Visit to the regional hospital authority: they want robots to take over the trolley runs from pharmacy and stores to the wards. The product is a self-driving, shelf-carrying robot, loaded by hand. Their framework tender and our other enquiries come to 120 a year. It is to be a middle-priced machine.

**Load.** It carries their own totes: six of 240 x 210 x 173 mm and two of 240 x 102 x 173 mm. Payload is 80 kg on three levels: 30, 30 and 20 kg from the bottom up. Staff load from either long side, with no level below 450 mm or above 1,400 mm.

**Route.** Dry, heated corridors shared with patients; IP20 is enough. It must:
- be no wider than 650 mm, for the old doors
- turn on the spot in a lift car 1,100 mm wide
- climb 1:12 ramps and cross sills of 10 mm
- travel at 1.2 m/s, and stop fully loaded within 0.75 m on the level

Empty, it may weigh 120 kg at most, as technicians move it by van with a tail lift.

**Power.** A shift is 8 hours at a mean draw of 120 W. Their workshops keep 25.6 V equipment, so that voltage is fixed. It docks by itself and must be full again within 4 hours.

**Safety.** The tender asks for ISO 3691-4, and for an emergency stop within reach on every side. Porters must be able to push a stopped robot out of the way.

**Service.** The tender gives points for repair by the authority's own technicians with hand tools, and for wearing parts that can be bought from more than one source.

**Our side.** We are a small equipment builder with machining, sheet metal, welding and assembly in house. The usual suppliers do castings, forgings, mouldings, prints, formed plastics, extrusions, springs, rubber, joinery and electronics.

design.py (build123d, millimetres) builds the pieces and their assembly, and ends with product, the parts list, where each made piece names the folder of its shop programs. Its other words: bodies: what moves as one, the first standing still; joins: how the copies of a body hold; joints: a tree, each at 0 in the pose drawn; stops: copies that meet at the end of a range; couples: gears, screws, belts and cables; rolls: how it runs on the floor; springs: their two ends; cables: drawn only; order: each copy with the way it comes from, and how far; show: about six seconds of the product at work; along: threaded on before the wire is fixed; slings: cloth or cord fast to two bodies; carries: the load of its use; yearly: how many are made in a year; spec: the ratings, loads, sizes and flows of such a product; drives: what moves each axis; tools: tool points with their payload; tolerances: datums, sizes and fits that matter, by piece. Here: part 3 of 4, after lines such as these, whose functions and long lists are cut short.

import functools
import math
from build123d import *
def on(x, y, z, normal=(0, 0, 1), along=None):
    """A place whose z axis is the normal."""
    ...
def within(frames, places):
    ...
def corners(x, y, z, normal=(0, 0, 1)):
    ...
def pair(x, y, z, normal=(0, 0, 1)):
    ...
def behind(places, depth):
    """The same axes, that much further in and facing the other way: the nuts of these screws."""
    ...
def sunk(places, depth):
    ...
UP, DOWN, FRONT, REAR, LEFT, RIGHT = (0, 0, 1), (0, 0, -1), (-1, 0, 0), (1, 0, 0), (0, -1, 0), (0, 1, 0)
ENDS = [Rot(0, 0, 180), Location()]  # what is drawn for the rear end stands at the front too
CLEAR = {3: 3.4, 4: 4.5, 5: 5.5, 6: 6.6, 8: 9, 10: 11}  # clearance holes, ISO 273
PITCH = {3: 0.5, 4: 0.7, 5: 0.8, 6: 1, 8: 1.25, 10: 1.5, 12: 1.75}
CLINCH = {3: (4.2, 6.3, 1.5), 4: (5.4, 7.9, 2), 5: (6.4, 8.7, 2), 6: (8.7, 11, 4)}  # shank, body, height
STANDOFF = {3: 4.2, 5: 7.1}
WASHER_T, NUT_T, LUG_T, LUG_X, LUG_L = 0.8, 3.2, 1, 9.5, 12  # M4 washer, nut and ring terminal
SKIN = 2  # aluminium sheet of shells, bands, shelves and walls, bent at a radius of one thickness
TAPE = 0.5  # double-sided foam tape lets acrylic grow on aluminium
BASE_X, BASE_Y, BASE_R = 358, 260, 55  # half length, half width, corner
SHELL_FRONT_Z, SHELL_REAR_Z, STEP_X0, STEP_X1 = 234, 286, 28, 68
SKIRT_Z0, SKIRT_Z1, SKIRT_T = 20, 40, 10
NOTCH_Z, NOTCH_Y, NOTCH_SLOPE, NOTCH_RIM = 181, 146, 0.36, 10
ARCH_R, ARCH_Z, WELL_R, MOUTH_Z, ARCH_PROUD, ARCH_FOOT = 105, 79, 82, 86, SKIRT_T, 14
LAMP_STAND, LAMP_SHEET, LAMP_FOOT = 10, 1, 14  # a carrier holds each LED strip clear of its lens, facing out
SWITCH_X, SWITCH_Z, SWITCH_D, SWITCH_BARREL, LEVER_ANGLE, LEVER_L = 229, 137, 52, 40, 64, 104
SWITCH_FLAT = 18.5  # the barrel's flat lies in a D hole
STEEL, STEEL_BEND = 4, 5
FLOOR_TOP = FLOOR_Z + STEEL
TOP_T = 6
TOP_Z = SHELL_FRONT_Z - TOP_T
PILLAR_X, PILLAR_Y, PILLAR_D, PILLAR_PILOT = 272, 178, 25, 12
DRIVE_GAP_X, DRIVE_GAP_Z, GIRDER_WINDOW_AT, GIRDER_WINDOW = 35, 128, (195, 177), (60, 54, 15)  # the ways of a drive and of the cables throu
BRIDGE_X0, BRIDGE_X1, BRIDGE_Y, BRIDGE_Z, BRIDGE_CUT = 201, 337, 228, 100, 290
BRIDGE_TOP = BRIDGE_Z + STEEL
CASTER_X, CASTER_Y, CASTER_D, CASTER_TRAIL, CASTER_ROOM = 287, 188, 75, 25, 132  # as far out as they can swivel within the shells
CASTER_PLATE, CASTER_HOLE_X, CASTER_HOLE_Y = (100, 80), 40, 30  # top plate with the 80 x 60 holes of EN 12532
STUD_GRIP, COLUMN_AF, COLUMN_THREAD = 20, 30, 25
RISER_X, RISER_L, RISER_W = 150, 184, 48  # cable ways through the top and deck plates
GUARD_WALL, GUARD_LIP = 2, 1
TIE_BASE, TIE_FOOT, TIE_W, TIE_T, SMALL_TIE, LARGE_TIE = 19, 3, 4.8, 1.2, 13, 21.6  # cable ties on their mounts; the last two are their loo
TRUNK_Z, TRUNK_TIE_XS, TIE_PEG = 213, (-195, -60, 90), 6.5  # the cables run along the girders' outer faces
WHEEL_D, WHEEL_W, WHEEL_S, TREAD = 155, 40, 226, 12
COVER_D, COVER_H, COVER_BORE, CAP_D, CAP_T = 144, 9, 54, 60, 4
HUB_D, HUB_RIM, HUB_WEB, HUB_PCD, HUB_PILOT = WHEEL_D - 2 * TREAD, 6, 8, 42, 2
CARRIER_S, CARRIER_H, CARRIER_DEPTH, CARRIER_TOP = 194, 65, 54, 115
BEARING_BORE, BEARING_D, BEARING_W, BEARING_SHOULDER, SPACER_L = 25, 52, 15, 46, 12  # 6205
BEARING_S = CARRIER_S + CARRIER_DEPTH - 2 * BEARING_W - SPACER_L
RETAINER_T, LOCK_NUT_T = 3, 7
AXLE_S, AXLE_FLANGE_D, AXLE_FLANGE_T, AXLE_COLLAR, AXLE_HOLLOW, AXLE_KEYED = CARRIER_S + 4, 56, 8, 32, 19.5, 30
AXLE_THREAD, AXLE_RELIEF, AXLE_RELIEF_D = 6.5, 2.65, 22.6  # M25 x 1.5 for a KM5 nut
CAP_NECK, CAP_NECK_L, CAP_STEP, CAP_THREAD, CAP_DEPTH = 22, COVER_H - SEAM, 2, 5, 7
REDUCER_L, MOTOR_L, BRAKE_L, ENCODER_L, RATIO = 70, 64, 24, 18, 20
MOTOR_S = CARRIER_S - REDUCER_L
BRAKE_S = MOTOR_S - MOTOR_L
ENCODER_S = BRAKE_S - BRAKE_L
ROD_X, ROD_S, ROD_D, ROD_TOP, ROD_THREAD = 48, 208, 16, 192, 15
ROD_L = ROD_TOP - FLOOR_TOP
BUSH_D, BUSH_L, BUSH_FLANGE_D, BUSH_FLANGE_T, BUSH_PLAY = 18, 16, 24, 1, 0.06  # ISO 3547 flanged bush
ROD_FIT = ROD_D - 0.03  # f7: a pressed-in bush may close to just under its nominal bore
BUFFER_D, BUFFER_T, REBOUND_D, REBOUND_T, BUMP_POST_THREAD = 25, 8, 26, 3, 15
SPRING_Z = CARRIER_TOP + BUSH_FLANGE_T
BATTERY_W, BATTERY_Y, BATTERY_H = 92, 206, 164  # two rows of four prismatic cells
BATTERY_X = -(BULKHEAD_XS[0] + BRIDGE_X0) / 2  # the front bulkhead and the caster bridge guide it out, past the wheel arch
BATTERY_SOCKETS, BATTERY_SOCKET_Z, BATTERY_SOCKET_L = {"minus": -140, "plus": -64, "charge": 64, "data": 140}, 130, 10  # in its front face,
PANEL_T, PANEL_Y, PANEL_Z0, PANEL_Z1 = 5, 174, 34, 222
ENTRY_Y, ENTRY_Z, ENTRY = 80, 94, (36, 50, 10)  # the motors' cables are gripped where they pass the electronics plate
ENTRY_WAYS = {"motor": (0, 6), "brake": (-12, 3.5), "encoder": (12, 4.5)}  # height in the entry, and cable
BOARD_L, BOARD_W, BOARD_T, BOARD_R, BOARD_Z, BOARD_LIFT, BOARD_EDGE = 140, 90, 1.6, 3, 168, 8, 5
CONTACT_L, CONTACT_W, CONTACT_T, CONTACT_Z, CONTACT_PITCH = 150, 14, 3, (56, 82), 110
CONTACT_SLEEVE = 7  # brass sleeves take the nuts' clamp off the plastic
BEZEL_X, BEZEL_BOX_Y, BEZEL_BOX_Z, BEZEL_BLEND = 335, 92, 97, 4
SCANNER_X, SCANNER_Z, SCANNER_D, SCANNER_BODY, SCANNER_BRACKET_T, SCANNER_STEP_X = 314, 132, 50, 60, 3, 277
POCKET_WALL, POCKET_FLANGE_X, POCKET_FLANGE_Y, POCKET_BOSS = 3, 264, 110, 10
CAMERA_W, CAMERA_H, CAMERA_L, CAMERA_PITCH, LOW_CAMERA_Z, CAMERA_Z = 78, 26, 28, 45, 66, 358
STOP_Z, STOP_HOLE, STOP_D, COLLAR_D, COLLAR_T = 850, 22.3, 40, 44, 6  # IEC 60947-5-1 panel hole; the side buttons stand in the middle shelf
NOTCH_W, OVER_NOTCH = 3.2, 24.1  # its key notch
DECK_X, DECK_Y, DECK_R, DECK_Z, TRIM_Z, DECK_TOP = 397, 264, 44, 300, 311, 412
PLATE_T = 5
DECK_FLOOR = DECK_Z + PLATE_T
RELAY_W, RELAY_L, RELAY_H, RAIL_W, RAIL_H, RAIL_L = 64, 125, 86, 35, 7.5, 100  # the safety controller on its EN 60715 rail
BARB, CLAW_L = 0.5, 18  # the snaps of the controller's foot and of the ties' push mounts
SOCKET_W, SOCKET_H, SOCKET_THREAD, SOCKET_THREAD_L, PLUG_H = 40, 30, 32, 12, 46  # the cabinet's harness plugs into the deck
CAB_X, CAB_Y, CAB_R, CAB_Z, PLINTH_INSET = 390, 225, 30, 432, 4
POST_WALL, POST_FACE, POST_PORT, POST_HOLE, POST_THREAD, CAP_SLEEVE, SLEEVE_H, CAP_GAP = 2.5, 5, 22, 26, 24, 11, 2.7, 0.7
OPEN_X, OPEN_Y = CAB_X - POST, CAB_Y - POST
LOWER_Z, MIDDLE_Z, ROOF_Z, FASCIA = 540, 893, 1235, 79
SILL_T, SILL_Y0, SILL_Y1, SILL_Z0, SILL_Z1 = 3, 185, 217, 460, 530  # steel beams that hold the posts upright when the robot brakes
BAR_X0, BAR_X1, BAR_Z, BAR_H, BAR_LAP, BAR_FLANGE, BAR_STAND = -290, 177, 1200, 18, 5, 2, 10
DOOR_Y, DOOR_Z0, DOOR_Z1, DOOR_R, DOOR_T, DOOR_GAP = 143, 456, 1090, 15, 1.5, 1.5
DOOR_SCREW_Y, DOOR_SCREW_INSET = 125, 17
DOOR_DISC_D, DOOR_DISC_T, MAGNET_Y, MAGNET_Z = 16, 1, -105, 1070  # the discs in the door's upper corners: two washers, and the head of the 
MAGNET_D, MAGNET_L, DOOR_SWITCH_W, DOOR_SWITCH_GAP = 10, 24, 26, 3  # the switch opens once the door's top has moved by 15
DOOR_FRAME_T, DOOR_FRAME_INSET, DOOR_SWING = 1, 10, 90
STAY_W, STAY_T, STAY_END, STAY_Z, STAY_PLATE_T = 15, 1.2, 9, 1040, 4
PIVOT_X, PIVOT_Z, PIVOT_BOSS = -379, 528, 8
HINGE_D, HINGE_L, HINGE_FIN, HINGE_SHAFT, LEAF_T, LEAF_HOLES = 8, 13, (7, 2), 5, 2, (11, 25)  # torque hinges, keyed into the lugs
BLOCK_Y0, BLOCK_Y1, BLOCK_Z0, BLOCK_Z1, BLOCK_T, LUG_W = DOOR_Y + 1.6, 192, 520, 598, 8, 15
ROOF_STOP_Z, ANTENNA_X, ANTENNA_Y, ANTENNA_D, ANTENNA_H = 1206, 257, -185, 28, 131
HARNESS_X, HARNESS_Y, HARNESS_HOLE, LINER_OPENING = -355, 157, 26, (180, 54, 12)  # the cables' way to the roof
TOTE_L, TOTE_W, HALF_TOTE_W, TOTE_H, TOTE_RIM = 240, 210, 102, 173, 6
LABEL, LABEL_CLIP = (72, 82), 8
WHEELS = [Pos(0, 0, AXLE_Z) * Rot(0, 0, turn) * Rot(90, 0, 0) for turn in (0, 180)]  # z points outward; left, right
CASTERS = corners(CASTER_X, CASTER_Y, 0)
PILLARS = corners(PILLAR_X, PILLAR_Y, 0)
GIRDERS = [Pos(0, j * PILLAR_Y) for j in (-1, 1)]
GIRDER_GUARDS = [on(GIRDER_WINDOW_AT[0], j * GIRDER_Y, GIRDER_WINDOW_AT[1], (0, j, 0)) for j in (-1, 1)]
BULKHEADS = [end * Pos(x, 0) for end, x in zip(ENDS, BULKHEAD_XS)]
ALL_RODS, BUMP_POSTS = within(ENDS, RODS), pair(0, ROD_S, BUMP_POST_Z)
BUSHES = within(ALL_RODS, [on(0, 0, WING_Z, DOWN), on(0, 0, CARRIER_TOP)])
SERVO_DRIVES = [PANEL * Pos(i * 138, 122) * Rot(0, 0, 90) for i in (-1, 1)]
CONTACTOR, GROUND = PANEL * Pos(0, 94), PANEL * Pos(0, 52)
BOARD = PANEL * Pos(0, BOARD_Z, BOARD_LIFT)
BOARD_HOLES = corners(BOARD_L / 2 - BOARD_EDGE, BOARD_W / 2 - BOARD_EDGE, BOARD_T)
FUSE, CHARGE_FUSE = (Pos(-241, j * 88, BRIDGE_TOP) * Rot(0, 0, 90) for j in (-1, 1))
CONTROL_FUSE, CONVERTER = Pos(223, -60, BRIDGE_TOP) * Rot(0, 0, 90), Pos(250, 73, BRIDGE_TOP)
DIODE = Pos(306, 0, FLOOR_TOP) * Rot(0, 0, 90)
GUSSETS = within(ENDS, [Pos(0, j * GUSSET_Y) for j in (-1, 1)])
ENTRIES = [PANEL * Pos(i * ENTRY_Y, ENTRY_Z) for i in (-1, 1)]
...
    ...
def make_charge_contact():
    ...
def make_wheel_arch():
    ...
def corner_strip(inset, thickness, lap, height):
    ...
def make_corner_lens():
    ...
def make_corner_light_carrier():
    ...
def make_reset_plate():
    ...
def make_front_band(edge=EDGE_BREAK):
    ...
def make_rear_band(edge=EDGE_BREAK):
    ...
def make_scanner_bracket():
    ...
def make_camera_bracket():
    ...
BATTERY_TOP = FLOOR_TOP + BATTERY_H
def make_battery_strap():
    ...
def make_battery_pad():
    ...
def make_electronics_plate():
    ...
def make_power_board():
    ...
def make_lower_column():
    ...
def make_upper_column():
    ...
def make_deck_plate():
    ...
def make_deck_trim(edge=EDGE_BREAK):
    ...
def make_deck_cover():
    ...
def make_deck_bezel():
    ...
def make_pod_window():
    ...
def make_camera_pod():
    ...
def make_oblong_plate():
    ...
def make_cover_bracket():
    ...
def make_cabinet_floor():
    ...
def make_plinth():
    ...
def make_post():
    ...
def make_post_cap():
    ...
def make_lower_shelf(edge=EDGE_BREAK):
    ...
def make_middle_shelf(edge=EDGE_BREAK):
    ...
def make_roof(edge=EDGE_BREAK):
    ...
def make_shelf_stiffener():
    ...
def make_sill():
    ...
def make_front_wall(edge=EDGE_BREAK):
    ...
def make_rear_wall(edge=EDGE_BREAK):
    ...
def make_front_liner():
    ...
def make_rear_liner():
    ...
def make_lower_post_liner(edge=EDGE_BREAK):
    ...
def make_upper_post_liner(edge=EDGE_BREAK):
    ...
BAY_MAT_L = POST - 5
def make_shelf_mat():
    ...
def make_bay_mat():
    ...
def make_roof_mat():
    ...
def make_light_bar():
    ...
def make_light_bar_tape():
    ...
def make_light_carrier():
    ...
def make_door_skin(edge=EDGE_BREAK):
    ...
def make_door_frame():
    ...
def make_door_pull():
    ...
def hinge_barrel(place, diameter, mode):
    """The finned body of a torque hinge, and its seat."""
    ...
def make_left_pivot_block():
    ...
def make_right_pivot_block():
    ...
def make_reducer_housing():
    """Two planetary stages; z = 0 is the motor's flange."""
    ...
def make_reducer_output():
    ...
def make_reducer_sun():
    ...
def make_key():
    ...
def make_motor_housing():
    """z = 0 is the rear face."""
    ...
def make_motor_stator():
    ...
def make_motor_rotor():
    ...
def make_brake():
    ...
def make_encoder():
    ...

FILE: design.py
def make_lock_nut():
    with BuildPart() as nut:
        turned([(BEARING_BORE / 2, 0), (19, 0), (19, LOCK_NUT_T - 2), (16, LOCK_NUT_T), (BEARING_BORE / 2, LOCK_NUT_T)])
        with PolarLocations(19, 4):
            Box(4, 5, 3 * LOCK_NUT_T, mode=Mode.SUBTRACT)
    return nut.part


def make_bush():
    bore = (ROD_FIT + BUSH_PLAY) / 2
    with BuildPart() as bush:
        turned([(bore, BUSH_FLANGE_T), (BUSH_FLANGE_D / 2, BUSH_FLANGE_T), (BUSH_FLANGE_D / 2, 0), (BUSH_D / 2, 0), (BUSH_D / 2, 0.5 - BUSH_L), (BUSH_D / 2 - 0.5, -BUSH_L), (bore, -BUSH_L)])
    return bush.part


ROD_ENDS = [on(0, 0, 0, DOWN), on(0, 0, ROD_L)]


def make_guide_rod():
    with BuildPart() as rod:
        boss(ORIGIN, ROD_FIT, ROD_L)
        chamfer(rod.edges().filter_by(GeomType.CIRCLE), 0.5)
        tap(ROD_ENDS, 6, ROD_THREAD)
    return rod.part


def make_caster_plate():
    with BuildPart() as plate:
        along_z(centred(*CASTER_PLATE, 6), BRIDGE_Z - 3, BRIDGE_Z)
        turned([(0, 81), (11, 81), (11, 84.9), (7, 84.9), (7, 90.1), (26, 90.1), (26, BRIDGE_Z - 3), (0, BRIDGE_Z - 3)])
        drill(corners(CASTER_HOLE_X, CASTER_HOLE_Y, BRIDGE_Z), CLEAR[6], 3)
    return plate.part


def make_caster_fork():
    with BuildPart() as fork:
        turned([(7.05, 85), (26, 85), (26, 90), (7.05, 90)])
        leg = outline([(-20, 85), (CASTER_TRAIL - 6, CASTER_D / 2 - 10, 8), (CASTER_TRAIL + 13, CASTER_D / 2 - 10, 8), (19, 85)])
        for side in (-1, 1):
            along_y(leg, *sorted((side * 13, side * 16)))
        boss([on(CASTER_TRAIL, -18, CASTER_D / 2, RIGHT)], 8, 36)
    return fork.part


def make_caster_wheel():
    with BuildPart() as wheel:
        turned([(4.05, -12.9), (12, -12.9), (12, -8), (27, -8), (27, -12), (CASTER_D / 2, -12, 4), (CASTER_D / 2, 12, 4), (27, 12), (27, 8), (12, 8), (12, 12.9), (4.05, 12.9)])
    return wheel.part


def make_battery():
    with BuildPart() as battery:
        along_z(centred(BATTERY_W, 2 * BATTERY_Y, 6), 0, BATTERY_H)
        for y in BATTERY_SOCKETS.values():
            along_x(Pos(y, BATTERY_SOCKET_Z) * centred(24, 20, 2), -BATTERY_W / 2 - BATTERY_SOCKET_L, -BATTERY_W / 2)
    return battery.part


def boxed(unit, length, width, height, plugs=(), ports=(), fins=0):
    """A bought box on two fixing ears; plugs are (x, y, length, width) on its top, and ports are sockets in its sides."""
    with BuildPart() as box:
        along_z(centred(EAR_PITCH[unit] + 12, min(width, 40), 2), 0, EAR_T)
        along_z(centred(length, width, 2), 0, height)
        for x, y, long, wide in plugs:
            along_z(Pos(x, y) * centred(long, wide), height, height + 8)
        for port in ports:
            extrude(port * centred(14, 10), -3)
        for k in range(fins):
            along_z(Pos(0, (k - (fins - 1) / 2) * 10) * centred(length - 10, 3), height, height + 10)
        drill(ears(Location(), unit), CLEAR[4], EAR_T)
    return box.part


DRIVE_SOCKETS = [(x, y) for x in range(-44, 45, 22) for y in (-17, 17)]
GROUND_STUDS, CONVERTER_TERMINALS = range(-30, 31, 12), range(-24, 25, 16)


def make_servo_drive():
    return boxed("drive", 116, 68, 30, [(x, y, 16, 22) for x, y in DRIVE_SOCKETS])


def make_contactor():
    body = boxed("contactor", 48, 42, 36, [(-14, -9, 12, 12), (14, -9, 12, 12), (0, 12, 14, 8)])
    with BuildPart() as contactor:
        add(body)
        boss([on(-8, -9, 40, REAR)], 6, 16)  # the precharge resistor, across the studs
    return contactor.part


def make_converter():
    return boxed("converter", 54, 74, 32, [(0, y, 12, 10) for y in CONVERTER_TERMINALS])


def make_din_rail():
    half = [(RAIL_W / 2 - 4, 0), (RAIL_W / 2 - 4, RAIL_H - 1), (RAIL_W / 2, RAIL_H - 1)]
    with BuildPart() as rail:
        along_x(band([*[(-y, z) for y, z in half[::-1]], *half], 1, 0.8), -RAIL_L / 2, RAIL_L / 2)
        drill(RAIL_SCREWS, 5.3, 1)
    return rail.part


def make_safety_relay():
    """Two sprung claws in its foot snap under the lips of the rail."""
    foot, lip, under = 4, RAIL_W / 2 + 0.05, RAIL_H - 1
    with BuildPart() as relay:
        along_z(centred(RELAY_W, RELAY_L, 2), foot, foot + RELAY_H)
        along_x(outline(symmetric([(lip, foot), (lip - BARB, under - 0.5), (lip - BARB, under), (lip, under), (lip, RAIL_H)])), -RELAY_W / 2, RELAY_W / 2, Mode.SUBTRACT)
        for y in (j * (lip + offset) for j in (-1, 1) for offset in (-0.75, 2.25)):
            along_x(oblong(y - 0.75, y + 0.75, RAIL_H if abs(y) < lip else foot, foot + CLAW_L), -RELAY_W / 2, RELAY_W / 2, Mode.SUBTRACT)
        for port in RELAY_PORTS:
            extrude(port * centred(16, 12), -3)
    return relay.part


def make_cabinet_socket():
    body = boxed("socket", SOCKET_W, SOCKET_W, SOCKET_H)
    with BuildPart() as part:
        add(body)
        boss(ORIGIN, SOCKET_THREAD, SOCKET_THREAD_L, SOCKET_H)
    return part.part


def make_cabinet_plug():
    with BuildPart() as plug:
        turned([(0, SOCKET_THREAD_L), (SOCKET_THREAD / 2, SOCKET_THREAD_L), (SOCKET_THREAD / 2, 2), (19, 2), (19, 20), (16, 22), (16, PLUG_H - 10), (13, PLUG_H), (0, PLUG_H)])
    return plug.part


def make_ground_block():
    return boxed("ground", 72, 22, 16, [(x, 0, 8, 12) for x in GROUND_STUDS])


def make_fuse_holder():
    return boxed("fuse", 66, 26, 18, [(x, 0, 12, 12) for x in (-24, 24)])


def make_charge_diode():
    return boxed("diode", 58, 30, 20, [(x, 0, 12, 12) for x in (-20, 0, 20)])


def make_brake_release():
    return boxed("release", 50, 36, 26, [(0, 0, 8, 24)], [RELEASE_PORT])


def make_computer():
    return boxed("computer", 180, 120, 44, ports=COMPUTER_PORTS, fins=11)


def make_inertial_sensor():
    return boxed("imu", 38, 32, 14, [(0, 0, 10, 8)])


def make_speaker():
    return boxed("speaker", 62, 56, 26, [(0, 0, 10, 8)])


def make_router():
    return boxed("router", 118, 80, 24, ports=ROUTER_PORTS)


def make_magnetic_catch():
    return boxed("catch", 46, 14, CAB_X - DOOR_T - DOOR_FRAME_T - OPEN_X - SKIN)


def make_door_switch():
    return boxed("door", DOOR_SWITCH_W, DOOR_SWITCH_W, CAB_X + LINER_X - MAGNET_L - DOOR_SWITCH_GAP, ports=[DOOR_SWITCH_PORT])


def make_door_switch_magnet():
    with BuildPart() as magnet:
        r, head = MAGNET_D / 2, DOOR_DISC_D / 2
        turned([(0, -MAGNET_L), (r - 0.5, -MAGNET_L), (r, 0.5 - MAGNET_L), (r, 0), (head, 0), (head, 2 * DOOR_DISC_T, DOOR_DISC_T), (0, 2 * DOOR_DISC_T)])
    return magnet.part


def make_laser_scanner():
    with BuildPart() as scanner:
        along_z(centred(SCANNER_BODY, SCANNER_BODY, 6), SCANNER_Z, NOTCH_Z - POCKET_WALL - 1)
        turned([(0, SCANNER_Z + 10), (SCANNER_D / 2, SCANNER_Z + 10), (SCANNER_D / 2, TOP_Z - 4, 3), (0, TOP_Z - 4)])
        boss([on(-SCANNER_BODY / 2, 0, SCANNER_Z + 22, FRONT)], 14, 8)
        drill(SCANNER_SCREWS, 4, 9, SCANNER_BRACKET_T)
    return scanner.part

def make_depth_camera():
    with BuildPart() as camera:
        along_x(centred(CAMERA_W, CAMERA_H, 8), 0, CAMERA_L)
        drill([on(CAMERA_L, y, 0, REAR) for y in (-27, 27)], 12, 2)
        drill([on(CAMERA_L, 0, 0, REAR)], 18, 1)
        drill(CAMERA_SCREWS, 3, 7, SKIN)
    return camera.part


def make_safety_edge():
    with BuildPart() as edge:
        along_z(centred(2 * (BASE_X + SKIRT_T), 2 * (BASE_Y + SKIRT_T), BASE_R + SKIRT_T), SKIRT_Z0, SKIRT_Z1)
        fillet(edge.edges().filter_by(Plane.XY), 5)
        along_z(centred(2 * BASE_X, 2 * BASE_Y, BASE_R), SKIRT_Z0, SKIRT_Z1, Mode.SUBTRACT)
        split(bisect_by=Plane.YZ.offset(ARCH_R + 0.5))
    return edge.part


def make_corner_led_strip():
    return corner_strip(SKIN + LAMP_STAND - 2, 2, 0, 10)


def make_roof_led_strip():
    with BuildPart() as strip:
        along_z(centred(BAR_L - 8, 10), -BAR_STAND, 2 - BAR_STAND)
    return strip.part


def panel_key(top):
    along_z(oblong(0, OVER_NOTCH - STOP_HOLE / 2 - 0.2, 0.1 - NOTCH_W / 2, NOTCH_W / 2 - 0.1), 0.1 - SKIN, top)


def make_stop_button():
    with BuildPart() as button:
        turned([(0, -32), (10, -32), (10, -16), (11, -16), (11, COLLAR_T), (14, COLLAR_T), (14, 15), (STOP_D / 2, 15, 1), (STOP_D / 2, 25, 4), (0, 27)])
        panel_key(COLLAR_T)
    return button.part


def make_stop_collar():
    with BuildPart() as collar:
        boss(ORIGIN, COLLAR_D, COLLAR_T)
        chamfer(collar.edges().filter_by(GeomType.CIRCLE), 0.8)
        keyed([Pos(0, 0, COLLAR_T)], COLLAR_T)
    return collar.part


def make_charger_inlet():
    with BuildPart() as inlet:
        turned([(0, -24), (10, -24), (10, -16), (11, -16), (11, 0), (15, 0), (15, 8, 2), (0, 8)])
        panel_key(0)
    return inlet.part


def make_main_switch():
    with BuildPart() as switch:
        turned([(0, -38), (18, -38), (18, -12), (SWITCH_BARREL / 2, -12), (SWITCH_BARREL / 2, 0), (SWITCH_D / 2, 0), (SWITCH_D / 2, 1.5), (5.05, 1.5), (5.05, -14), (8, -14), (8, -20), (0, -20)])
        along_z(oblong(SWITCH_FLAT, SWITCH_D, -SWITCH_D, SWITCH_D), -12, 0, Mode.SUBTRACT)
    return switch.part


def make_switch_knob():
    with BuildPart() as knob:
        turned([(0, -19.9), (7.9, -19.9), (7.9, -14.1), (5, -14.1), (5, 1.6), (SWITCH_D / 2, 1.6), (SWITCH_D / 2, 8, 3), (0, 8)])
        along_z(oblong(20, 40, -5, 5), 1.6, 3)
        boss([Pos(35, 0)], 10, 6, 1.6)
        boss([Pos(35, 0)], 14, 1, 7)
    return knob.part


def make_switch_lever():
    with BuildPart() as lever:
        along_z(oblong(SWITCH_D / 2 + 0.2, LEVER_L, -12, 12, 9), 3, 7)
        drill([Pos(35, 0, 7)], 10, 4)
    return lever.part


def make_reset_button():
    with BuildPart() as button:
        turned([(0, -18), (5, -18), (5, SKIN), (6.5, SKIN), (6.5, SKIN + 1.5, 1), (0, SKIN + 1.5)])
    return button.part


def make_antenna():
    with BuildPart() as antenna:
        r = ANTENNA_D / 2
        turned([(0, -14), (6, -14), (6, 0), (r + 3, 0), (r + 3, 9, 2), (r, 11), (r, 86), (r - 1.5, 88), (r - 1.5, ANTENNA_H, 3), (0, ANTENNA_H)])
    return antenna.part


def tote(width):
    """A ribbed stacking box with two hand holes."""
    body = (width - 2 * TOTE_RIM, TOTE_L - 2 * TOTE_RIM)
    with BuildPart() as box:
        along_z(centred(*body, 12), 0, TOTE_H)
        for z in (0, TOTE_H - 29, TOTE_H - 4):
            along_z(centred(width, TOTE_L, 8), z, z + (4 if z != TOTE_H - 29 else 3))
        for x in (-50, 50) if width > 150 else ():
            along_z(Pos(x, 0) * centred(3, TOTE_L - 2), 0, TOTE_H)
        for i in (-1, 1):
            along_z(Pos(i * (width / 2 - 18), 0) * centred(3, TOTE_L - 2), 0, TOTE_H)
            along_z(Pos(0, i * (TOTE_L / 2 - 18)) * centred(width - 2, 3), 0, TOTE_H)
        along_z(centred(body[0] - 5, body[1] - 5, 9.5), 3, TOTE_H, Mode.SUBTRACT)
        along_x(oblong(-62, 62, TOTE_H - 86, TOTE_H - 48, 12), -width, width, Mode.SUBTRACT)
    return box.part


DOOR_EYE, LINER_EYE = STAY_EYES[0].position, STAY_EYES[2].position
PIVOT = Vector(PIVOT_X, 0, PIVOT_Z)
OPEN_EYE = PIVOT + (DOOR_EYE + Vector(STAY_T / 2, 0) - PIVOT).rotate(Axis.Y, -DOOR_SWING)
STAY_L = round((OPEN_EYE - LINER_EYE + Vector(STAY_T / 2, 0)).length)  # from eyelet to eyelet: taut when the door lies level


def make_door_stay():
    radius = (LINER_EYE.X - DOOR_EYE.X) / 2
    low = (DOOR_EYE.Z + LINER_EYE.Z + math.pi * (radius - STAY_T / 2) - STAY_L) / 2 - radius
    line = [(DOOR_EYE.X, DOOR_EYE.Z + STAY_END), (DOOR_EYE.X, low), (LINER_EYE.X, low), (LINER_EYE.X, LINER_EYE.Z + STAY_END)]
    with BuildPart() as stay:
        along_y(band(line, STAY_T, radius - STAY_T), -STAY_W / 2, STAY_W / 2)
        drill([on(DOOR_EYE.X, 0, DOOR_EYE.Z, FRONT), on(LINER_EYE.X, 0, LINER_EYE.Z, REAR)], CLEAR[4], STAY_T)
    return stay.part


def make_stay_plate():
    with BuildPart() as plate:
        along_z(centred(STAY_W, 2 * STAY_END, 2), 0, STAY_PLATE_T)
        drill([Pos(0, 0, STAY_PLATE_T)], 4, STAY_PLATE_T)
    return plate.part


def make_ring_terminal():
    with BuildPart() as lug:
        along_z(oblong(-4, LUG_X + 2, -4, 4, 4), 0, LUG_T)
        boss([Pos(LUG_X, 0)], 5.5, LUG_L)
        drill([Pos(0, 0, LUG_T)], 4.3, LUG_T)
    return lug.part


def edge_guard(width, height, radius, thickness):
    """A rubber channel round an opening in a plate, whose underside is z = 0."""
    grown = lambda by: centred(width + 2 * by, height + 2 * by, radius + by)
    with BuildPart() as guard:
        along_z(grown(0), 0, thickness)
        along_z(grown(GUARD_LIP), -GUARD_WALL, 0)
        along_z(grown(GUARD_LIP), thickness, thickness + GUARD_WALL)
        along_z(grown(-GUARD_WALL), -GUARD_WALL, thickness + GUARD_WALL, Mode.SUBTRACT)
    return guard.part


def grommet(hole, bore, thickness):
    with BuildPart() as part:
        r, lip, top = hole / 2, hole / 2 + GUARD_LIP, thickness + GUARD_WALL
        turned([(bore / 2, -GUARD_WALL), (lip, -GUARD_WALL), (lip, 0), (r, 0), (r, thickness), (lip, thickness), (lip, top), (bore / 2, top)])
    return part.part


def make_cable_entry():
    with BuildPart() as entry:
        along_z(centred(*ENTRY), -PANEL_T, 0)
        along_z(centred(*[size + 4 for size in ENTRY]), 0, 4)
        for height, diameter in ENTRY_WAYS.values():
            drill([Pos(0, height, 4)], diameter + 0.2, PANEL_T + 4)
    return entry.part


def tie_height(loop):
    return TIE_FOOT + TIE_T + loop / 2


def cable_tie(loop, peg=0):
    """The cables run along x; a split peg snaps through a hole in the steel."""
    middle = on(TIE_W / 2, 0, tie_height(loop), REAR)
    with BuildPart() as tie:
        along_z(centred(TIE_BASE, TIE_BASE, 2), 0, 1.5)
        along_z(centred(8, 8), 1.5, TIE_FOOT + TIE_T)
        boss([middle], loop + 2 * TIE_T, TIE_W, -TIE_W)
        drill([middle], loop, 8, -1.6)
        if peg:
            turned([(0, 0), (peg / 2 - 0.05, 0), (peg / 2 - 0.05, -STEEL), (peg / 2 + BARB, -STEEL), (peg / 2 + BARB, -STEEL - 0.5), (peg / 2 - 1, -STEEL - 5), (0, -STEEL - 5)])
            along_z(centred(peg - 2.5, 2 * peg), -STEEL - 5, 0, Mode.SUBTRACT)
    return tie.part


def make_label():
    with BuildPart() as card:
        along_z(centred(*LABEL, 2), 0, 0.8)
        along_z(Pos(0, (LABEL_CLIP - LABEL[1]) / 2) * centred(LABEL[0], LABEL_CLIP, 2), 0.8, 2.5)
    return card.part


def hinge_shaft(play, mode):
    r = HINGE_SHAFT / 2 + play
    turned([(0, 4), (r, 4), (r, 4 - HINGE_L), (r + 0.7, 4 - HINGE_L), (r + 0.7, 2 - HINGE_L), (0, 2 - HINGE_L)], mode)


def make_hinge_body():
    with BuildPart() as body:
        hinge_barrel(Location(), HINGE_D, Mode.ADD)
        hinge_shaft(0.03, Mode.SUBTRACT)
    return body.part


def make_hinge_leaf():
    across, along = LEAF_HOLES
    with BuildPart() as leaf:
        hinge_shaft(0, Mode.ADD)
        along_z(outline([(LEAF_X, -4.5), (4.5, -4.5, 4.5), (4.5, 4.5, 4.5), (LEAF_X, 4.5)]), 4, 14)
        along_x(oblong(-across - 5, across + 5, 4, along + 6, 2), LEAF_X, LEAF_X + LEAF_T)
        drill(LEAF_NUTS, CLEAR[4], LEAF_T)
    return leaf.part


def hexagon(across):
    return outline([(across / math.sqrt(3) * math.cos(k * math.pi / 3), across / math.sqrt(3) * math.sin(k * math.pi / 3)) for k in range(6)])


HEADS = {"ISO4762": {3: (5.5, 3, 2.5), 4: (7, 4, 3), 5: (8.5, 5, 4), 6: (10, 6, 5), 8: (13, 8, 6), 10: (16, 10, 8)},
         "ISO7380": {3: (5.7, 1.65, 2), 4: (7.6, 2.2, 2.5), 5: (9.5, 2.75, 3), 6: (10.5, 3.3, 4), 8: (14, 4.4, 5)}}  # head, its height, key
BOLTS = {4: (7, 2.8)}  # ISO 4017
WASHERS = {4: (4.3, 9, WASHER_T), 10: (10.5, 20, 2)}  # ISO 7089
NUTS = {"ISO4032": {4: (7, NUT_T)}, "ISO10511": {4: (7, 5)}, "ISO4035": {12: (18, 6)}}


@functools.cache
def standard(designation):
    """A standard fastener, such as "ISO4762 M4x12"."""
    kind, sizes = designation.split()
    size, length = (*map(int, sizes.lstrip("M").split("x")), 0)[:2]
    with BuildPart() as part:
        if kind in HEADS:
            head, height, key = HEADS[kind][size]
            crown = [(head / 2, height)] if kind == "ISO4762" else [(head / 2, 0.2 * height), (0.36 * head, 0.68 * height), (0.24 * head + 0.2, height)]
            turned([(0, -length), (size / 2 - 0.4, -length), (size / 2, 0.4 - length), (size / 2, 0), (head / 2, 0), *crown, (0, height)])
            along_z(hexagon(key), 0.45 * height, height, Mode.SUBTRACT)
        elif kind in NUTS:
            along_z(hexagon(NUTS[kind][size][0]), 0, NUTS[kind][size][1])
        elif kind == "CLINCH":
            boss(ORIGIN, CLINCH[size][0], 0.9, -0.9)
            boss(ORIGIN, *CLINCH[size][1:])
        elif kind == "ISO4017":
            turned([(0, -length), (size / 2 - 0.4, -length), (size / 2, 0.4 - length), (size / 2, 0), (0, 0)])
            along_z(hexagon(BOLTS[size][0]), 0, BOLTS[size][1])
        elif kind == "ISO7089":
            boss(ORIGIN, *WASHERS[size][1:])
            drill([Pos(0, 0, 2)], WASHERS[size][0], 2)
        else:
            diameter, height, start = {"INSERT": (size + 1, length, -length), "STANDOFF": (STANDOFF.get(size), length, 0), "STUD": (size, length, 0), "ROD": (size, length, -length),
                                       "LIMITER": (CAP_SLEEVE + 0.08, SLEEVE_H, 0)}[kind]
            boss(ORIGIN, diameter, height, start)
        if kind not in (*HEADS, "ISO4017", "STUD", "ROD"):
            drill([Pos(0, 0, 40)], size + 0.6 * (kind == "LIMITER"), 80)
    return part.part


# Fasteners: designation and places
HARDWARE = {
    "Caster nut": ("CLINCH M6", behind(CASTER_SCREWS, 3 + STEEL)),
    "Caster screw": ("ISO4762 M6x12", CASTER_SCREWS),
    "Guide nut": ("CLINCH M6", behind(within(ENDS, GUIDE_SCREWS), 2 * STEEL)),
    "Guide screw": ("ISO7380 M6x16", within(ENDS, GUIDE_SCREWS)),
    "Rod screw": ("ISO7380 M6x16", within(ENDS, LOWER_ROD_SCREWS + UPPER_ROD_SCREWS)),
    "Bump post screw": ("ISO7380 M6x16", within(ENDS, [BUMP_POST_SCREW])),
    "Top plate nut": ("CLINCH M6", behind(TOP_SCREWS, TOP_T + STEEL)),
    "Top plate screw": ("ISO7380 M6x16", TOP_SCREWS),
    "Reducer screw": ("ISO4762 M5x65", within(WHEELS, REDUCER_SCREWS)),
    "Motor screw": ("ISO4762 M4x16", within(WHEELS, MOTOR_SCREWS)),
    "Brake screw": ("ISO4762 M3x30", within(WHEELS, BRAKE_SCREWS)),
    "Encoder screw": ("ISO4762 M3x8", within(WHEELS, ENCODER_SCREWS)),
    "Wheel screw": ("ISO7380 M6x12", within(WHEELS, WHEEL_SCREWS)),
    "Centre cap screw": ("ISO7380 M5x12", within(WHEELS, [CAP_STUD])),
    "Arch insert": ("INSERT M4x6", sunk(within(PODS, ARCH_SCREWS), STEEL)),
    "Arch screw": ("ISO4017 M4x10", within(PODS, ARCH_SCREWS)),
    "Shell nut": ("CLINCH M4", behind(within(ENDS, SHELL_SCREWS), SKIN)),
    "Shell screw": ("ISO4762 M4x10", sunk(within(ENDS, SHELL_SCREWS), -ARCH_WEB)),
    "Bezel insert": ("INSERT M4x6", sunk(within(ENDS, BEZEL_SCREWS), STEEL)),
    "Bezel screw": ("ISO4017 M4x10", within(ENDS, BEZEL_SCREWS)),
    "Strap screw": ("ISO7380 M4x6", STRAP_SCREWS),
    "Electronics plate screw": ("ISO7380 M4x10", PANEL_SCREWS),
    "Unit screw": ("ISO4762 M4x8", UNIT_SCREWS + FUSE_SCREWS + CONTROL_SCREWS + DIODE_SCREWS + DECK_UNIT_SCREWS),
    "Rail screw": ("ISO7380 M4x6", within([RELAY], RAIL_SCREWS)),
    "Board standoff": ("STANDOFF M3x13", sunk(within([BOARD], BOARD_HOLES), BOARD_T + BOARD_LIFT + PANEL_T)),
    "Board screw": ("ISO4762 M3x8", within([BOARD], BOARD_HOLES)),
    "Scanner screw": ("ISO7380 M4x10", within(within(ENDS, [Pos(SCANNER_X, 0)]), SCANNER_SCREWS)),
    "Scanner bracket screw": ("ISO4762 M4x8", within(ENDS, SCANNER_FOOT_SCREWS)),
    "Pocket insert": ("INSERT M4x6", sunk(within(ENDS, POCKET_SCREWS), TOP_T)),
    "Pocket screw": ("ISO7380 M4x12", within(ENDS, POCKET_SCREWS)),
    "Camera screw": ("ISO4762 M3x8", within(CAMERAS, CAMERA_SCREWS)),
    "Camera bracket screw": ("ISO4762 M4x8", within(CAMERA_STANDS, CAMERA_FOOT_SCREWS)),
    "Band nut": ("CLINCH M5", behind(FRONT_BAND_SCREWS + REAR_BAND_SCREWS, TOP_T + SKIN)),
    "Band screw": ("ISO7380 M5x10", FRONT_BAND_SCREWS + REAR_BAND_SCREWS),
    "Reset plate nut": ("CLINCH M3", behind(RESET_SCREWS, 2 * SKIN)),
    "Reset plate screw": ("ISO7380 M3x8", RESET_SCREWS),
    "Contact stud": ("STUD M4x35", within(CONTACTS, CONTACT_STUDS)),
    "Contact washer": ("ISO7089 M4", sunk(CONTACT_NUTS, WASHER_T)),
    "Contact nut": ("ISO4032 M4", CONTACT_NUTS),
    "Terminal nut": ("ISO10511 M4", sunk(LUGS, -LUG_T)),
    "Column stud": ("ROD M10x45", corners(PILLAR_X, PILLAR_Y, TOP_Z - STUD_GRIP + 45) + corners(PILLAR_X, PILLAR_Y, DECK_Z - STUD_GRIP + 45)),
    "Pod screw": ("ISO4762 M4x8", within(PODS, POD_SCREWS)),
    "Cover bracket screw": ("ISO7380 M5x8", within(within(ENDS, OBLONG_STANDS), BRACKET_SCREWS)),
    "Cover screw": ("ISO7380 M3x8", within(OBLONGS, OBLONG_HOLES) + CORNER_SCREWS),
    "Cabinet washer": ("ISO7089 M10", CABINET_WASHERS),
    "Cabinet bolt": ("ISO4762 M10x25", sunk(CABINET_WASHERS, -WASHERS[10][2])),
    "Post screw": ("ISO7380 M8x20", POST_SCREWS),
    "Post cap sleeve": ("LIMITER M8", sunk(CAP_SCREWS, SLEEVE_H)),
    "Post cap screw": ("ISO7380 M8x20", CAP_SCREWS),
    "Sill screw": ("ISO7380 M5x12", sunk(SHELF_SCREWS[LOWER_Z], -SILL_T)),
    "Shelf screw": ("ISO7380 M5x10", SHELF_SCREWS[MIDDLE_Z] + SHELF_SCREWS[ROOF_Z]),
    "Wall screw": ("ISO7380 M5x10", within(ENDS, WALL_SCREWS)),
    "Eave nut": ("CLINCH M4", behind(within(ENDS, EAVE_SCREWS), 2 * SKIN)),
    "Eave screw": ("ISO7380 M4x10", within(ENDS, EAVE_SCREWS)),
    "Liner nut": ("CLINCH M4", behind(LINER_SCREWS, 2 * SKIN)),
    "Liner screw": ("ISO7380 M4x10", LINER_SCREWS),
    "Liner stud": ("STUD M4x12", sunk(LINER_STUD_NUTS, EAR_T + SKIN)),
    "Liner stud nut": ("ISO10511 M4", LINER_STUD_NUTS),
    "Light standoff": ("STANDOFF M5x12", sunk(BAR_FIXINGS, 2 * SKIN + BAR_STAND)),
    "Light screw": ("ISO7380 M5x10", BAR_FIXINGS),
    "Bonding screw": ("ISO7380 M4x10", BONDING_SCREWS),
    "Bonding nut": ("ISO10511 M4", behind(BONDING_SCREWS, SKIN)),
    "Antenna nut": ("ISO4035 M12", behind([ANTENNA], SKIN)),
    "Door nut": ("CLINCH M4", behind(DOOR_SCREWS, DOOR_T + DOOR_FRAME_T)),
    "Door screw": ("ISO7380 M4x6", DOOR_SCREWS[:2]),
    "Stay screw": ("ISO7380 M4x16", sunk(DOOR_SCREWS[2:], -DOOR_DISC_T)),
    "Stay washer": ("ISO7089 M4", sunk(STAY_EYES[:2], -STAY_T)),
    "Stay nut": ("ISO10511 M4", sunk(STAY_EYES[:2], -STAY_T - WASHER_T)),
    "Stay plate screw": ("ISO7380 M4x8", behind(STAY_EYES[2:], SKIN)),
    "Pivot block nut": ("CLINCH M4", behind(BLOCK_SCREWS, BLOCK_T - 4 + SKIN)),
    "Pivot block screw": ("ISO7380 M4x10", BLOCK_SCREWS),
    "Hinge stud": ("STUD M4x10", sunk(within(PIVOTS, LEAF_NUTS), LEAF_T + DOOR_FRAME_T)),
    "Hinge nut": ("ISO10511 M4", within(PIVOTS, LEAF_NUTS)),
}
LOCKED = ("Caster screw", "Guide screw", "Rod screw", "Bump post screw", "Top plate screw", "Reducer screw", "Motor screw", "Brake screw", "Wheel screw", "Strap screw", "Band screw", "Electronics plate screw", "Unit screw",
          "Scanner screw", "Scanner bracket screw", "Camera screw", "Camera bracket screw", "Column stud", "Cover bracket screw", "Pod screw", "Cabinet bolt", "Post screw", "Sill screw", "Shelf screw",
          "Wall screw", "Eave screw", "Liner screw", "Antenna nut", "Door screw", "Stay plate screw", "Rail screw")
PATCHED = ("Encoder screw", "Centre cap screw", "Arch screw", "Shell screw", "Bezel screw", "Board screw", "Pocket screw", "Reset plate screw", "Cover screw", "Post cap screw", "Light screw", "Pivot block screw")  # liquid would crack the plastics beside them


def titled(name):
    return f"{name}, thread lock" if name in LOCKED else f"{name}, nylon patch" if name in PATCHED else name


def fasteners(name):
    designation, places = HARDWARE[name]
    return placed(standard(designation), places)


def placed(piece, places):
    return [place * piece for place in places]


def on_axle(distance):
    return within(WHEELS, [Pos(0, 0, distance)])


def raised(places, z):
    return within(places, [Pos(0, 0, z)])


BEARINGS = within(WHEELS, [Pos(0, 0, BEARING_S), Pos(0, 0, BEARING_S + BEARING_W + SPACER_L)])

if __name__ == "__main__":
    assembly = Compound(children=[
        make_chassis_floor(),  # Chassis floor-1
        *placed(make_bulkhead(), BULKHEADS),  # Bulkhead
        *placed(make_caster_bridge(), ENDS),  # Caster bridge
        *placed(make_girder(), GIRDERS),  # Girder
        *placed(make_gusset(), GUSSETS),  # Gusset
        *placed(make_pillar(), raised(PILLARS, BRIDGE_TOP)),  # Pillar
        make_top_plate(),  # Top plate-1
        *placed(make_caster_plate(), CASTERS),  # Caster plate
        *placed(make_caster_fork(), CASTERS),  # Caster fork
        *placed(make_caster_wheel(), within(CASTERS, [on(CASTER_TRAIL, 0, CASTER_D / 2, LEFT)])),  # Caster wheel
        *placed(make_guide_foot(), ENDS),  # Guide foot
        *placed(make_guide_head(), ENDS),  # Guide head
        *placed(make_guide_rod(), raised(ALL_RODS, FLOOR_TOP)),  # Guide rod
        *placed(make_rebound_buffer(), raised(ALL_RODS, FLOOR_TOP)),  # Rebound buffer
        *placed(make_suspension_spring(), raised(ALL_RODS, SPRING_Z)),  # Suspension spring
        *placed(make_bump_post(), BUMP_POSTS),  # Bump post
        *placed(make_bump_buffer(), sunk(BUMP_POSTS, BUFFER_T)),  # Bump buffer
        *placed(make_drive_carrier(), on_axle(CARRIER_S)),  # Drive carrier
        *placed(make_bush(), BUSHES),  # Guide bush
        *placed(ring(BEARING_D, 33.6, BEARING_W, 0.3), BEARINGS),  # Bearing outer ring
        *placed(ring(33.6, BEARING_BORE, BEARING_W), BEARINGS),  # Bearing inner ring
        *placed(make_outer_spacer(), on_axle(BEARING_S + BEARING_W)),  # Outer spacer
        *placed(make_inner_spacer(), on_axle(BEARING_S + BEARING_W)),  # Inner spacer
        *placed(make_bearing_retainer(), on_axle(CARRIER_S + CARRIER_DEPTH)),  # Bearing retainer
        *placed(make_axle(), on_axle(AXLE_S)),  # Axle
        *placed(make_lock_nut(), on_axle(BEARING_S - LOCK_NUT_T)),  # Axle lock nut
        *placed(make_key(), on_axle(MOTOR_S)),  # Axle key
        *placed(make_reducer_housing(), on_axle(MOTOR_S)),  # Reducer housing
        *placed(make_reducer_output(), on_axle(MOTOR_S)),  # Reducer output
        *placed(make_reducer_sun(), on_axle(MOTOR_S)),  # Reducer sun
        *placed(make_motor_housing(), on_axle(BRAKE_S)),  # Motor housing
        *placed(make_motor_stator(), on_axle(BRAKE_S)),  # Motor stator
        *placed(make_motor_rotor(), on_axle(BRAKE_S)),  # Motor rotor
        *placed(make_brake(), on_axle(ENCODER_S)),  # Motor brake
        *placed(ring(38, 8, 5.6), on_axle(ENCODER_S + 15.2)),  # Brake disc
        *placed(make_encoder(), on_axle(ENCODER_S - ENCODER_L)),  # Encoder
        *placed(ring(28, 8, 4), on_axle(ENCODER_S - ENCODER_L + 7)),  # Encoder disc
        *placed(make_wheel_hub(), on_axle(WHEEL_S)),  # Wheel hub
        *placed(make_tyre(), on_axle(WHEEL_S)),  # Tyre
        *placed(make_wheel_cover(), on_axle(WHEEL_S + WHEEL_W)),  # Wheel cover
        *placed(make_centre_cap(), on_axle(WHEEL_S + WHEEL_W + COVER_H)),  # Centre cap
        *placed(make_wheel_arch(), PODS),  # Wheel arch
        Pos(BATTERY_X, 0, FLOOR_TOP) * make_battery(),  # Battery-1
        Pos(BATTERY_X, 0, BATTERY_TOP) * make_battery_pad(),  # Battery pad-1
        make_battery_strap(),  # Battery strap-1
        FUSE * make_fuse_holder(),  # Main fuse-1
        CHARGE_FUSE * make_fuse_holder(),  # Charge fuse-1
        CONTROL_FUSE * make_fuse_holder(),  # Control fuse-1
        CONVERTER * make_converter(),  # Converter-1
        DIODE * make_charge_diode(),  # Charge diode-1
        make_electronics_plate(),  # Electronics plate-1
        *placed(make_cable_entry(), ENTRIES),  # Cable entry
        *placed(make_servo_drive(), SERVO_DRIVES),  # Servo drive
        CONTACTOR * make_contactor(),  # Contactor-1
        RELAY * make_din_rail(),  # Mounting rail-1
        RELAY * make_safety_relay(),  # Safety relay-1
        GROUND * make_ground_block(),  # Ground block-1
        BOARD * make_power_board(),  # Power board-1
        *placed(make_scanner_bracket(), ENDS),  # Scanner bracket
        *placed(make_laser_scanner(), within(ENDS, [Pos(SCANNER_X, 0)])),  # Laser scanner
        *placed(make_scanner_pocket(), ENDS),  # Pocket liner
        *placed(make_camera_bracket(), CAMERA_STANDS),  # Camera bracket
        *placed(make_depth_camera(), CAMERAS[:3]),  # Depth camera
        *placed(make_depth_camera(), CAMERAS[3:]),  # Flank camera
        ENDS[0] * make_low_bezel(),  # Low bezel-1
        make_charge_block(),  # Charge block-1
        *placed(make_charge_contact(), CONTACTS),  # Charge contact
        *placed(ring(CONTACT_SLEEVE, 4.3, BASE_X - SKIN - CONTACT_T - BEZEL_X), sunk(within(CONTACTS, CONTACT_STUDS), -CONTACT_T)),  # Contact sleeve

        *placed(make_ring_terminal(), LUGS),  # Ring terminal
        make_front_shell(),  # Front shell-1
        make_rear_shell(),  # Rear shell-1
        *placed(make_notch_rim(), ENDS),  # Notch rim
        *placed(make_rim_tape(), ENDS),  # Rim tape
        *placed(make_corner_lens(), LAMPS),  # Corner lens
        *placed(make_corner_light_carrier(), LAMPS),  # Corner light carrier
        *placed(make_corner_led_strip(), LAMPS),  # Corner LED strip
        *placed(make_safety_edge(), ENDS),  # Safety edge
        SWITCH * make_main_switch(),  # Main switch-1
        SWITCH * make_switch_knob(),  # Main switch knob-1
        SWITCH * make_switch_lever(),  # Main switch lever-1
        SWITCH * Pos(0, 0, -SKIN) * Rot(180, 0, 0) * ring(50, SWITCH_BARREL, 6, 1),  # Main switch nut-1
        RESET * make_reset_plate(),  # Reset plate-1
        RESET * make_reset_button(),  # Reset button-1
        *placed(ring(14, 10, 3, 0.3), behind([RESET], SKIN)),  # Reset nut
        INLET * make_charger_inlet(),  # Charger inlet-1
        behind([INLET], SKIN)[0] * ring(29, 22, 6, 0.5),  # Inlet nut-1
        make_front_band(),  # Front neck band-1
        make_rear_band(),  # Rear neck band-1
        *placed(make_stop_button(), STOPS),  # Emergency stop button
        *placed(make_stop_collar(), STOPS),  # Stop collar
        *placed(ring(29, 22, 6, 0.5), behind(STOPS, SKIN)),  # Stop nut
        *placed(make_lower_column(), raised(PILLARS, SHELL_FRONT_Z)),  # Lower column
        make_deck_plate(),  # Deck plate-1
        *placed(make_deck_trim(), ENDS),  # Deck trim
        *placed(make_upper_column(), raised(PILLARS, DECK_FLOOR)),  # Upper column
        COMPUTER * make_computer(),  # Computer-1
        IMU * make_inertial_sensor(),  # Inertial sensor-1
        SPEAKER * make_speaker(),  # Speaker-1
        SOCKET * make_cabinet_socket(),  # Cabinet socket-1
        SOCKET * Pos(0, 0, SOCKET_H) * make_cabinet_plug(),  # Cabinet plug-1
        *placed(make_camera_pod(), PODS),  # Camera pod
        *placed(make_pod_window(), within(PODS, [POD_WINDOW])),  # Pod window
        *placed(make_cover_bracket(), within(ENDS, OBLONG_STANDS)),  # Cover bracket
        *placed(make_deck_cover(), ENDS),  # Deck cover
        *placed(make_deck_bezel(), within(ENDS, [WINDOW])),  # Deck bezel
        *placed(make_oblong_plate(), OBLONGS),  # Oblong plate
        make_cabinet_floor(),  # Cabinet floor-1
        *placed(make_plinth(), ENDS),  # Plinth
        *placed(make_post(), POSTS),  # Post
        *placed(make_post_cap(), raised(POSTS, POST_L)),  # Post cap
        make_lower_shelf(),  # Lower shelf-1
        make_middle_shelf(),  # Middle shelf-1
        make_roof(),  # Roof-1
        *placed(make_sill(), ENDS),  # Sill
        *placed(make_shelf_stiffener(), RIBS),  # Shelf stiffener
        make_front_wall(),  # Front wall-1
        make_rear_wall(),  # Rear wall-1
        make_front_liner(),  # Front liner-1
        make_rear_liner(),  # Rear liner-1
        *placed(make_lower_post_liner(), POST_LINERS[0]),  # Lower post liner
        *placed(make_upper_post_liner(), POST_LINERS[1]),  # Upper post liner
        ROUTER * make_router(),  # Router-1
        RELEASE * make_brake_release(),  # Brake release switch-1
        CATCH * make_magnetic_catch(),  # Magnetic catch-1
        DOOR_SWITCH * make_door_switch(),  # Door switch-1
        MAGNET * make_door_switch_magnet(),  # Door switch magnet-1
        behind([MAGNET], DOOR_T + DOOR_FRAME_T)[0] * ring(14, MAGNET_D, 3, 0.3),  # Door magnet nut-1
        *placed(ring(DOOR_DISC_D, WASHERS[4][0], DOOR_DISC_T), DOOR_SCREWS[2:]),  # Door washer
        *placed(make_light_bar(), sunk(BARS, TAPE)),  # Light bar
        *placed(make_light_bar_tape(), BARS),  # Light bar tape
        *placed(make_light_carrier(), BAR_CARRIERS),  # Light carrier
        *placed(make_roof_led_strip(), BARS),  # Roof LED strip
        ANTENNA * make_antenna(),  # Antenna-1
        make_left_pivot_block(),  # Left pivot block-1
        make_right_pivot_block(),  # Right pivot block-1
        *placed(make_hinge_body(), PIVOTS),  # Door hinge body
        *placed(make_hinge_leaf(), PIVOTS),  # Door hinge leaf
        make_door_skin(),  # Door skin-1
        make_door_frame(),  # Door frame-1
        make_door_pull(),  # Door pull-1
        *placed(make_door_stay(), pair(0, DOOR_SCREW_Y, 0)),  # Door stay
        *placed(make_stay_plate(), sunk(STAY_EYES[2:], -STAY_T)),  # Stay plate
        *placed(edge_guard(*GIRDER_WINDOW, STEEL), GIRDER_GUARDS),  # Girder edge guard
        *placed(edge_guard(RISER_W, RISER_L, RISER_W / 2, TOP_T), raised(RISERS, TOP_Z)),  # Top plate edge guard
        *placed(edge_guard(RISER_W, RISER_L, RISER_W / 2, PLATE_T), raised(RISERS, DECK_Z)),  # Deck edge guard
        LINER_GUARD * edge_guard(*LINER_OPENING, SKIN),  # Liner edge guard-1
        Pos(HARNESS_X, HARNESS_Y, CAB_Z - PLATE_T) * grommet(HARNESS_HOLE, HARNESS_HOLE - 2 * GUARD_WALL, PLATE_T),  # Harness grommet-1
        LINER_PORT * grommet(HARNESS_HOLE, HARNESS_HOLE - 2 * GUARD_WALL, SKIN),  # Liner grommet-1
        *placed(cable_tie(LARGE_TIE, TIE_PEG), TRUNK_TIES),  # Girder cable tie
        *placed(cable_tie(SMALL_TIE), ROOF_TIES + STOP_TIES),  # Small cable tie
        *placed(cable_tie(LARGE_TIE), DECK_TIES + LINER_TIES),  # Large cable tie
        *placed(make_shelf_mat(), [Pos(0, 0, z) for z in (LOWER_Z, MIDDLE_Z)]),  # Shelf mat
        *placed(make_bay_mat(), [Pos(OPEN_X - 1.5 + BAY_MAT_L / 2, 0, z) for z in (LOWER_Z, MIDDLE_Z)]),  # Bay mat
        Pos(0, 0, ROOF_Z) * make_roof_mat(),  # Roof mat-1
        *placed(tote(TOTE_W), TOTES),  # Tote
        *placed(tote(HALF_TOTE_W), HALF_TOTES),  # Half tote
        *placed(make_label(), LABELS[:2]),  # Half tote label holder
        LABELS[2] * make_label(),  # Tote label holder-1
        *fasteners("Caster nut"),  # Caster nut
        *fasteners("Caster screw"),  # Caster screw, thread lock
        *fasteners("Guide nut"),  # Guide nut
        *fasteners("Guide screw"),  # Guide screw, thread lock
        *fasteners("Rod screw"),  # Rod screw, thread lock
        *fasteners("Bump post screw"),  # Bump post screw, thread lock
        *fasteners("Top plate nut"),  # Top plate nut
        *fasteners("Top plate screw"),  # Top plate screw, thread lock
        *fasteners("Reducer screw"),  # Reducer screw, thread lock
        *fasteners("Motor screw"),  # Motor screw, thread lock
        *fasteners("Brake screw"),  # Brake screw, thread lock
        *fasteners("Encoder screw"),  # Encoder screw, nylon patch
        *fasteners("Wheel screw"),  # Wheel screw, thread lock
        *fasteners("Centre cap screw"),  # Centre cap screw, nylon patch
        *fasteners("Arch insert"),  # Arch insert
        *fasteners("Arch screw"),  # Arch screw, nylon patch
        *fasteners("Shell nut"),  # Shell nut
        *fasteners("Shell screw"),  # Shell screw, nylon patch
        *fasteners("Bezel insert"),  # Bezel insert
        *fasteners("Bezel screw"),  # Bezel screw, nylon patch
        *fasteners("Strap screw"),  # Strap screw, thread lock
        *fasteners("Electronics plate screw"),  # Electronics plate screw, thread lock
        *fasteners("Unit screw"),  # Unit screw, thread lock
        *fasteners("Rail screw"),  # Rail screw, thread lock
        *fasteners("Board standoff"),  # Board standoff
        *fasteners("Board screw"),  # Board screw, nylon patch
        *fasteners("Scanner screw"),  # Scanner screw, thread lock
        *fasteners("Scanner bracket screw"),  # Scanner bracket screw, thread lock
        *fasteners("Pocket insert"),  # Pocket insert
        *fasteners("Pocket screw"),  # Pocket screw, nylon patch
        *fasteners("Camera screw"),  # Camera screw, thread lock
        *fasteners("Camera bracket screw"),  # Camera bracket screw, thread lock
        *fasteners("Band nut"),  # Band nut
        *fasteners("Band screw"),  # Band screw, thread lock
        *fasteners("Reset plate nut"),  # Reset plate nut
        *fasteners("Reset plate screw"),  # Reset plate screw, nylon patch
        *fasteners("Contact stud"),  # Contact stud
        *fasteners("Contact washer"),  # Contact washer
        *fasteners("Contact nut"),  # Contact nut
        *fasteners("Terminal nut"),  # Terminal nut
        *fasteners("Column stud"),  # Column stud, thread lock
        *fasteners("Pod screw"),  # Pod screw, thread lock
        *fasteners("Cover bracket screw"),  # Cover bracket screw, thread lock
        *fasteners("Cover screw"),  # Cover screw, nylon patch
        *fasteners("Cabinet washer"),  # Cabinet washer
        *fasteners("Cabinet bolt"),  # Cabinet bolt, thread lock
        *fasteners("Post screw"),  # Post screw, thread lock
        *fasteners("Post cap sleeve"),  # Post cap sleeve
        *fasteners("Post cap screw"),  # Post cap screw, nylon patch
        *fasteners("Sill screw"),  # Sill screw, thread lock
        *fasteners("Shelf screw"),  # Shelf screw, thread lock
        *fasteners("Wall screw"),  # Wall screw, thread lock
        *fasteners("Eave nut"),  # Eave nut
        *fasteners("Eave screw"),  # Eave screw, thread lock
        *fasteners("Liner nut"),  # Liner nut
        *fasteners("Liner screw"),  # Liner screw, thread lock
        *fasteners("Liner stud"),  # Liner stud
        *fasteners("Liner stud nut"),  # Liner stud nut
        *fasteners("Light standoff"),  # Light standoff
        *fasteners("Light screw"),  # Light screw, nylon patch
        *fasteners("Bonding screw"),  # Bonding screw
        *fasteners("Bonding nut"),  # Bonding nut
        *fasteners("Antenna nut"),  # Antenna nut, thread lock
        *fasteners("Door nut"),  # Door nut
        *fasteners("Door screw"),  # Door screw, thread lock
        *fasteners("Stay screw"),  # Stay screw
        *fasteners("Stay washer"),  # Stay washer
        *fasteners("Stay nut"),  # Stay nut
        *fasteners("Stay plate screw"),  # Stay plate screw, thread lock
        *fasteners("Pivot block nut"),  # Pivot block nut
        *fasteners("Pivot block screw"),  # Pivot block screw, nylon patch
        *fasteners("Hinge stud"),  # Hinge stud
        *fasteners("Hinge nut"),  # Hinge nut
    ])


def made(material, finish):
    return {"material": material, "finish": finish}


def bought(name, finish, grams, threads=(), **words):
    return {"bought": name, "finish": finish, "grams": grams, **({"threads": list(threads)} if threads else {}), **words}


def thread(size, places, depth, male=False, pitch=None):
    return [{"male": male, "d": size, "pitch": pitch or PITCH[size], "from": list(place.position), "to": list(inner.position)} for place, inner in zip(places, sunk(places, depth))]


SHEET, BAR, S235, S355 = "aluminium 5052-H32", "aluminium 6061-T6", "mild steel S235", "structural steel S355"
WHITE, BLACK, DARK, GREY = "#f2f2f2 paint", "#161616 paint", "#38383a paint", "#b4b4b6 paint"
BLACK_PLASTIC, DARK_PLASTIC, WHITE_PLASTIC, CYAN = "#1c1c1c plastic", "#3a3a3c plastic", "#f2f2f2 plastic", "#00f0f0 plastic"
MOTOR = "brushless servo motor, 60 frame, 24 V 200 W, 3000 rpm, 0.64 N m, with Hall sensors"
REDUCER = "planetary reducer, 60 frame, ratio 20, 40 N m"
BRAKE = "spring-applied stopping brake 24 V 7 W, 0.5 N m"  # 10 N m a wheel, 258 N in all: 1.7 times the pull of the loaded robot on a 1:12 ramp, and 1.4 m/s2 on the level
ENCODER = "incremental encoder, 2500 lines, 5 V"
CASTER = "swivel caster 75 mm, polyurethane, double ball race, 80 kg"
TOTE, HALF_TOTE = (f"stacking tote {TOTE_L} x {width} x {TOTE_H} with label holder" for width in (TOTE_W, HALF_TOTE_W))
ISOLATOR = "battery isolator switch 100 A with lever"
HINGE = "embedded torque hinge 1.8 N m, finned body, with leaf"  # the level door's weight gives 3.4 N m
STAY = f"polyester webbing {STAY_W} wide, 3 kN, with an eyelet and an M4 end plate {STAY_L} apart"

MADE = {
    "Chassis floor": made(S235, BLACK), "Bulkhead": made(S235, BLACK), "Caster bridge": made(S235, BLACK),
    "Pillar": {**made(S235, BLACK), "threads": thread(10, [Pos(0, 0, PILLAR_L)], COLUMN_THREAD)},
    "Top plate": made(SHEET, BLACK),
    "Girder": made(S235, BLACK), "Guide foot": made(S235, "zinc steel"), "Guide head": made(S235, "zinc steel"), "Bump post": made(BAR, "aluminium"),
    "Rebound buffer": made("rubber NR", "black rubber"), "Bump buffer": made("rubber NR", "black rubber"), "Suspension spring": made("spring steel", "zinc steel"),
    "Drive carrier": made(BAR, "aluminium"), "Outer spacer": made(S235, "blackened steel"), "Inner spacer": made(S235, "blackened steel"),
    "Bearing retainer": made(S235, "zinc steel"),
    "Axle": {**made("steel C45", "blackened steel"), "threads": thread(BEARING_BORE, [on(0, 0, 0, DOWN)], AXLE_THREAD, True, 1.5)},
    "Wheel hub": {**made(BAR, "aluminium"), "threads": thread(CAP_THREAD, [Pos(0, 0, WHEEL_W)], HUB_WEB - HUB_PILOT)},
    "Tyre": made("rubber NR", "#242424 rubber"), "Wheel cover": made("PETG", DARK_PLASTIC),
    "Centre cap": {**made(BAR, "#77777a paint"), "threads": thread(CAP_THREAD, [on(0, 0, -CAP_NECK_L, DOWN)], CAP_DEPTH)},
    "Wheel arch": made("PETG", BLACK_PLASTIC), "Battery pad": made("foam", "black foam"), "Battery strap": made("steel DC01", "zinc steel"),
    "Electronics plate": made(SHEET, "aluminium"), "Power board": made("FR4", "green plastic"),
    "Scanner bracket": made(SHEET, BLACK), "Pocket liner": made("ABS", BLACK_PLASTIC), "Camera bracket": made(SHEET, BLACK),
    "Low bezel": made("PETG", BLACK_PLASTIC), "Charge block": made("PETG", BLACK_PLASTIC), "Charge contact": made("copper", "nickel"),
    "Front shell": made(SHEET, WHITE), "Rear shell": made(SHEET, WHITE), "Notch rim": made("acrylic", WHITE_PLASTIC), "Corner lens": made("acrylic", CYAN),
    "Reset plate": made("stainless steel 304", "stainless steel"), "Front neck band": made(SHEET, BLACK), "Rear neck band": made(SHEET, BLACK),
    "Lower column": made(BAR, "aluminium"), "Upper column": made(BAR, "aluminium"), "Deck plate": made(SHEET, BLACK), "Deck trim": made(SHEET, BLACK),
    "Camera pod": made(SHEET, "#2a2a2b paint"), "Pod window": made("PETG", "#2a2a2b plastic"), "Cover bracket": made("steel DC01", "zinc steel"), "Deck cover": made("ABS", WHITE_PLASTIC),
    "Deck bezel": made("PETG", "#2a2a2b plastic"), "Oblong plate": made(SHEET, GREY),
    "Cabinet floor": made(SHEET, BLACK), "Plinth": made(SHEET, BLACK), "Post": made("aluminium 6063-T6", WHITE), "Post cap": made("ABS", WHITE_PLASTIC),
    "Lower shelf": made(SHEET, WHITE), "Middle shelf": made(SHEET, WHITE), "Roof": made(SHEET, WHITE), "Shelf stiffener": made(SHEET, WHITE),
    "Front wall": made(SHEET, WHITE), "Rear wall": made(SHEET, WHITE), "Front liner": made(SHEET, DARK), "Rear liner": made(SHEET, DARK),
    "Lower post liner": made(SHEET, DARK), "Upper post liner": made(SHEET, DARK),
    "Rim tape": made("foam", "white foam"), "Light bar tape": made("foam", "white foam"), "Light bar": made("acrylic", CYAN), "Light carrier": made(SHEET, "aluminium"),
    "Left pivot block": made("PETG", BLACK_PLASTIC), "Right pivot block": made("PETG", BLACK_PLASTIC),
    "Door skin": made(SHEET, DARK), "Door frame": made("steel DC01", DARK), "Door pull": made("PETG", BLACK_PLASTIC),
    "Shelf mat": made("rubber EPDM", "#a6a6a8 rubber"), "Bay mat": made("rubber EPDM", "#a6a6a8 rubber"), "Roof mat": made("rubber EPDM", "#a6a6a8 rubber"),
    "Gusset": made(S235, BLACK), "Sill": made(S235, "zinc steel"), "Corner light carrier": made(SHEET, "aluminium"),
}

BOUGHT = {
    "Caster plate": bought(CASTER, "zinc steel", 260), "Caster fork": bought(CASTER, "zinc steel", 170), "Caster wheel": bought(CASTER, "#555558 plastic", 140),
    "Guide bush": bought("flanged plain bush 16 x 18 x 17, bronze with PTFE lining, ISO 3547", "bronze", 9, material="phosphor bronze"),
    "Guide rod": bought(f"linear shaft {ROD_D} f7 x {ROD_L}, hardened, ground and chromed, both ends tapped M6", "chrome", 255, thread(6, ROD_ENDS, ROD_THREAD), material="hardened shaft steel"),
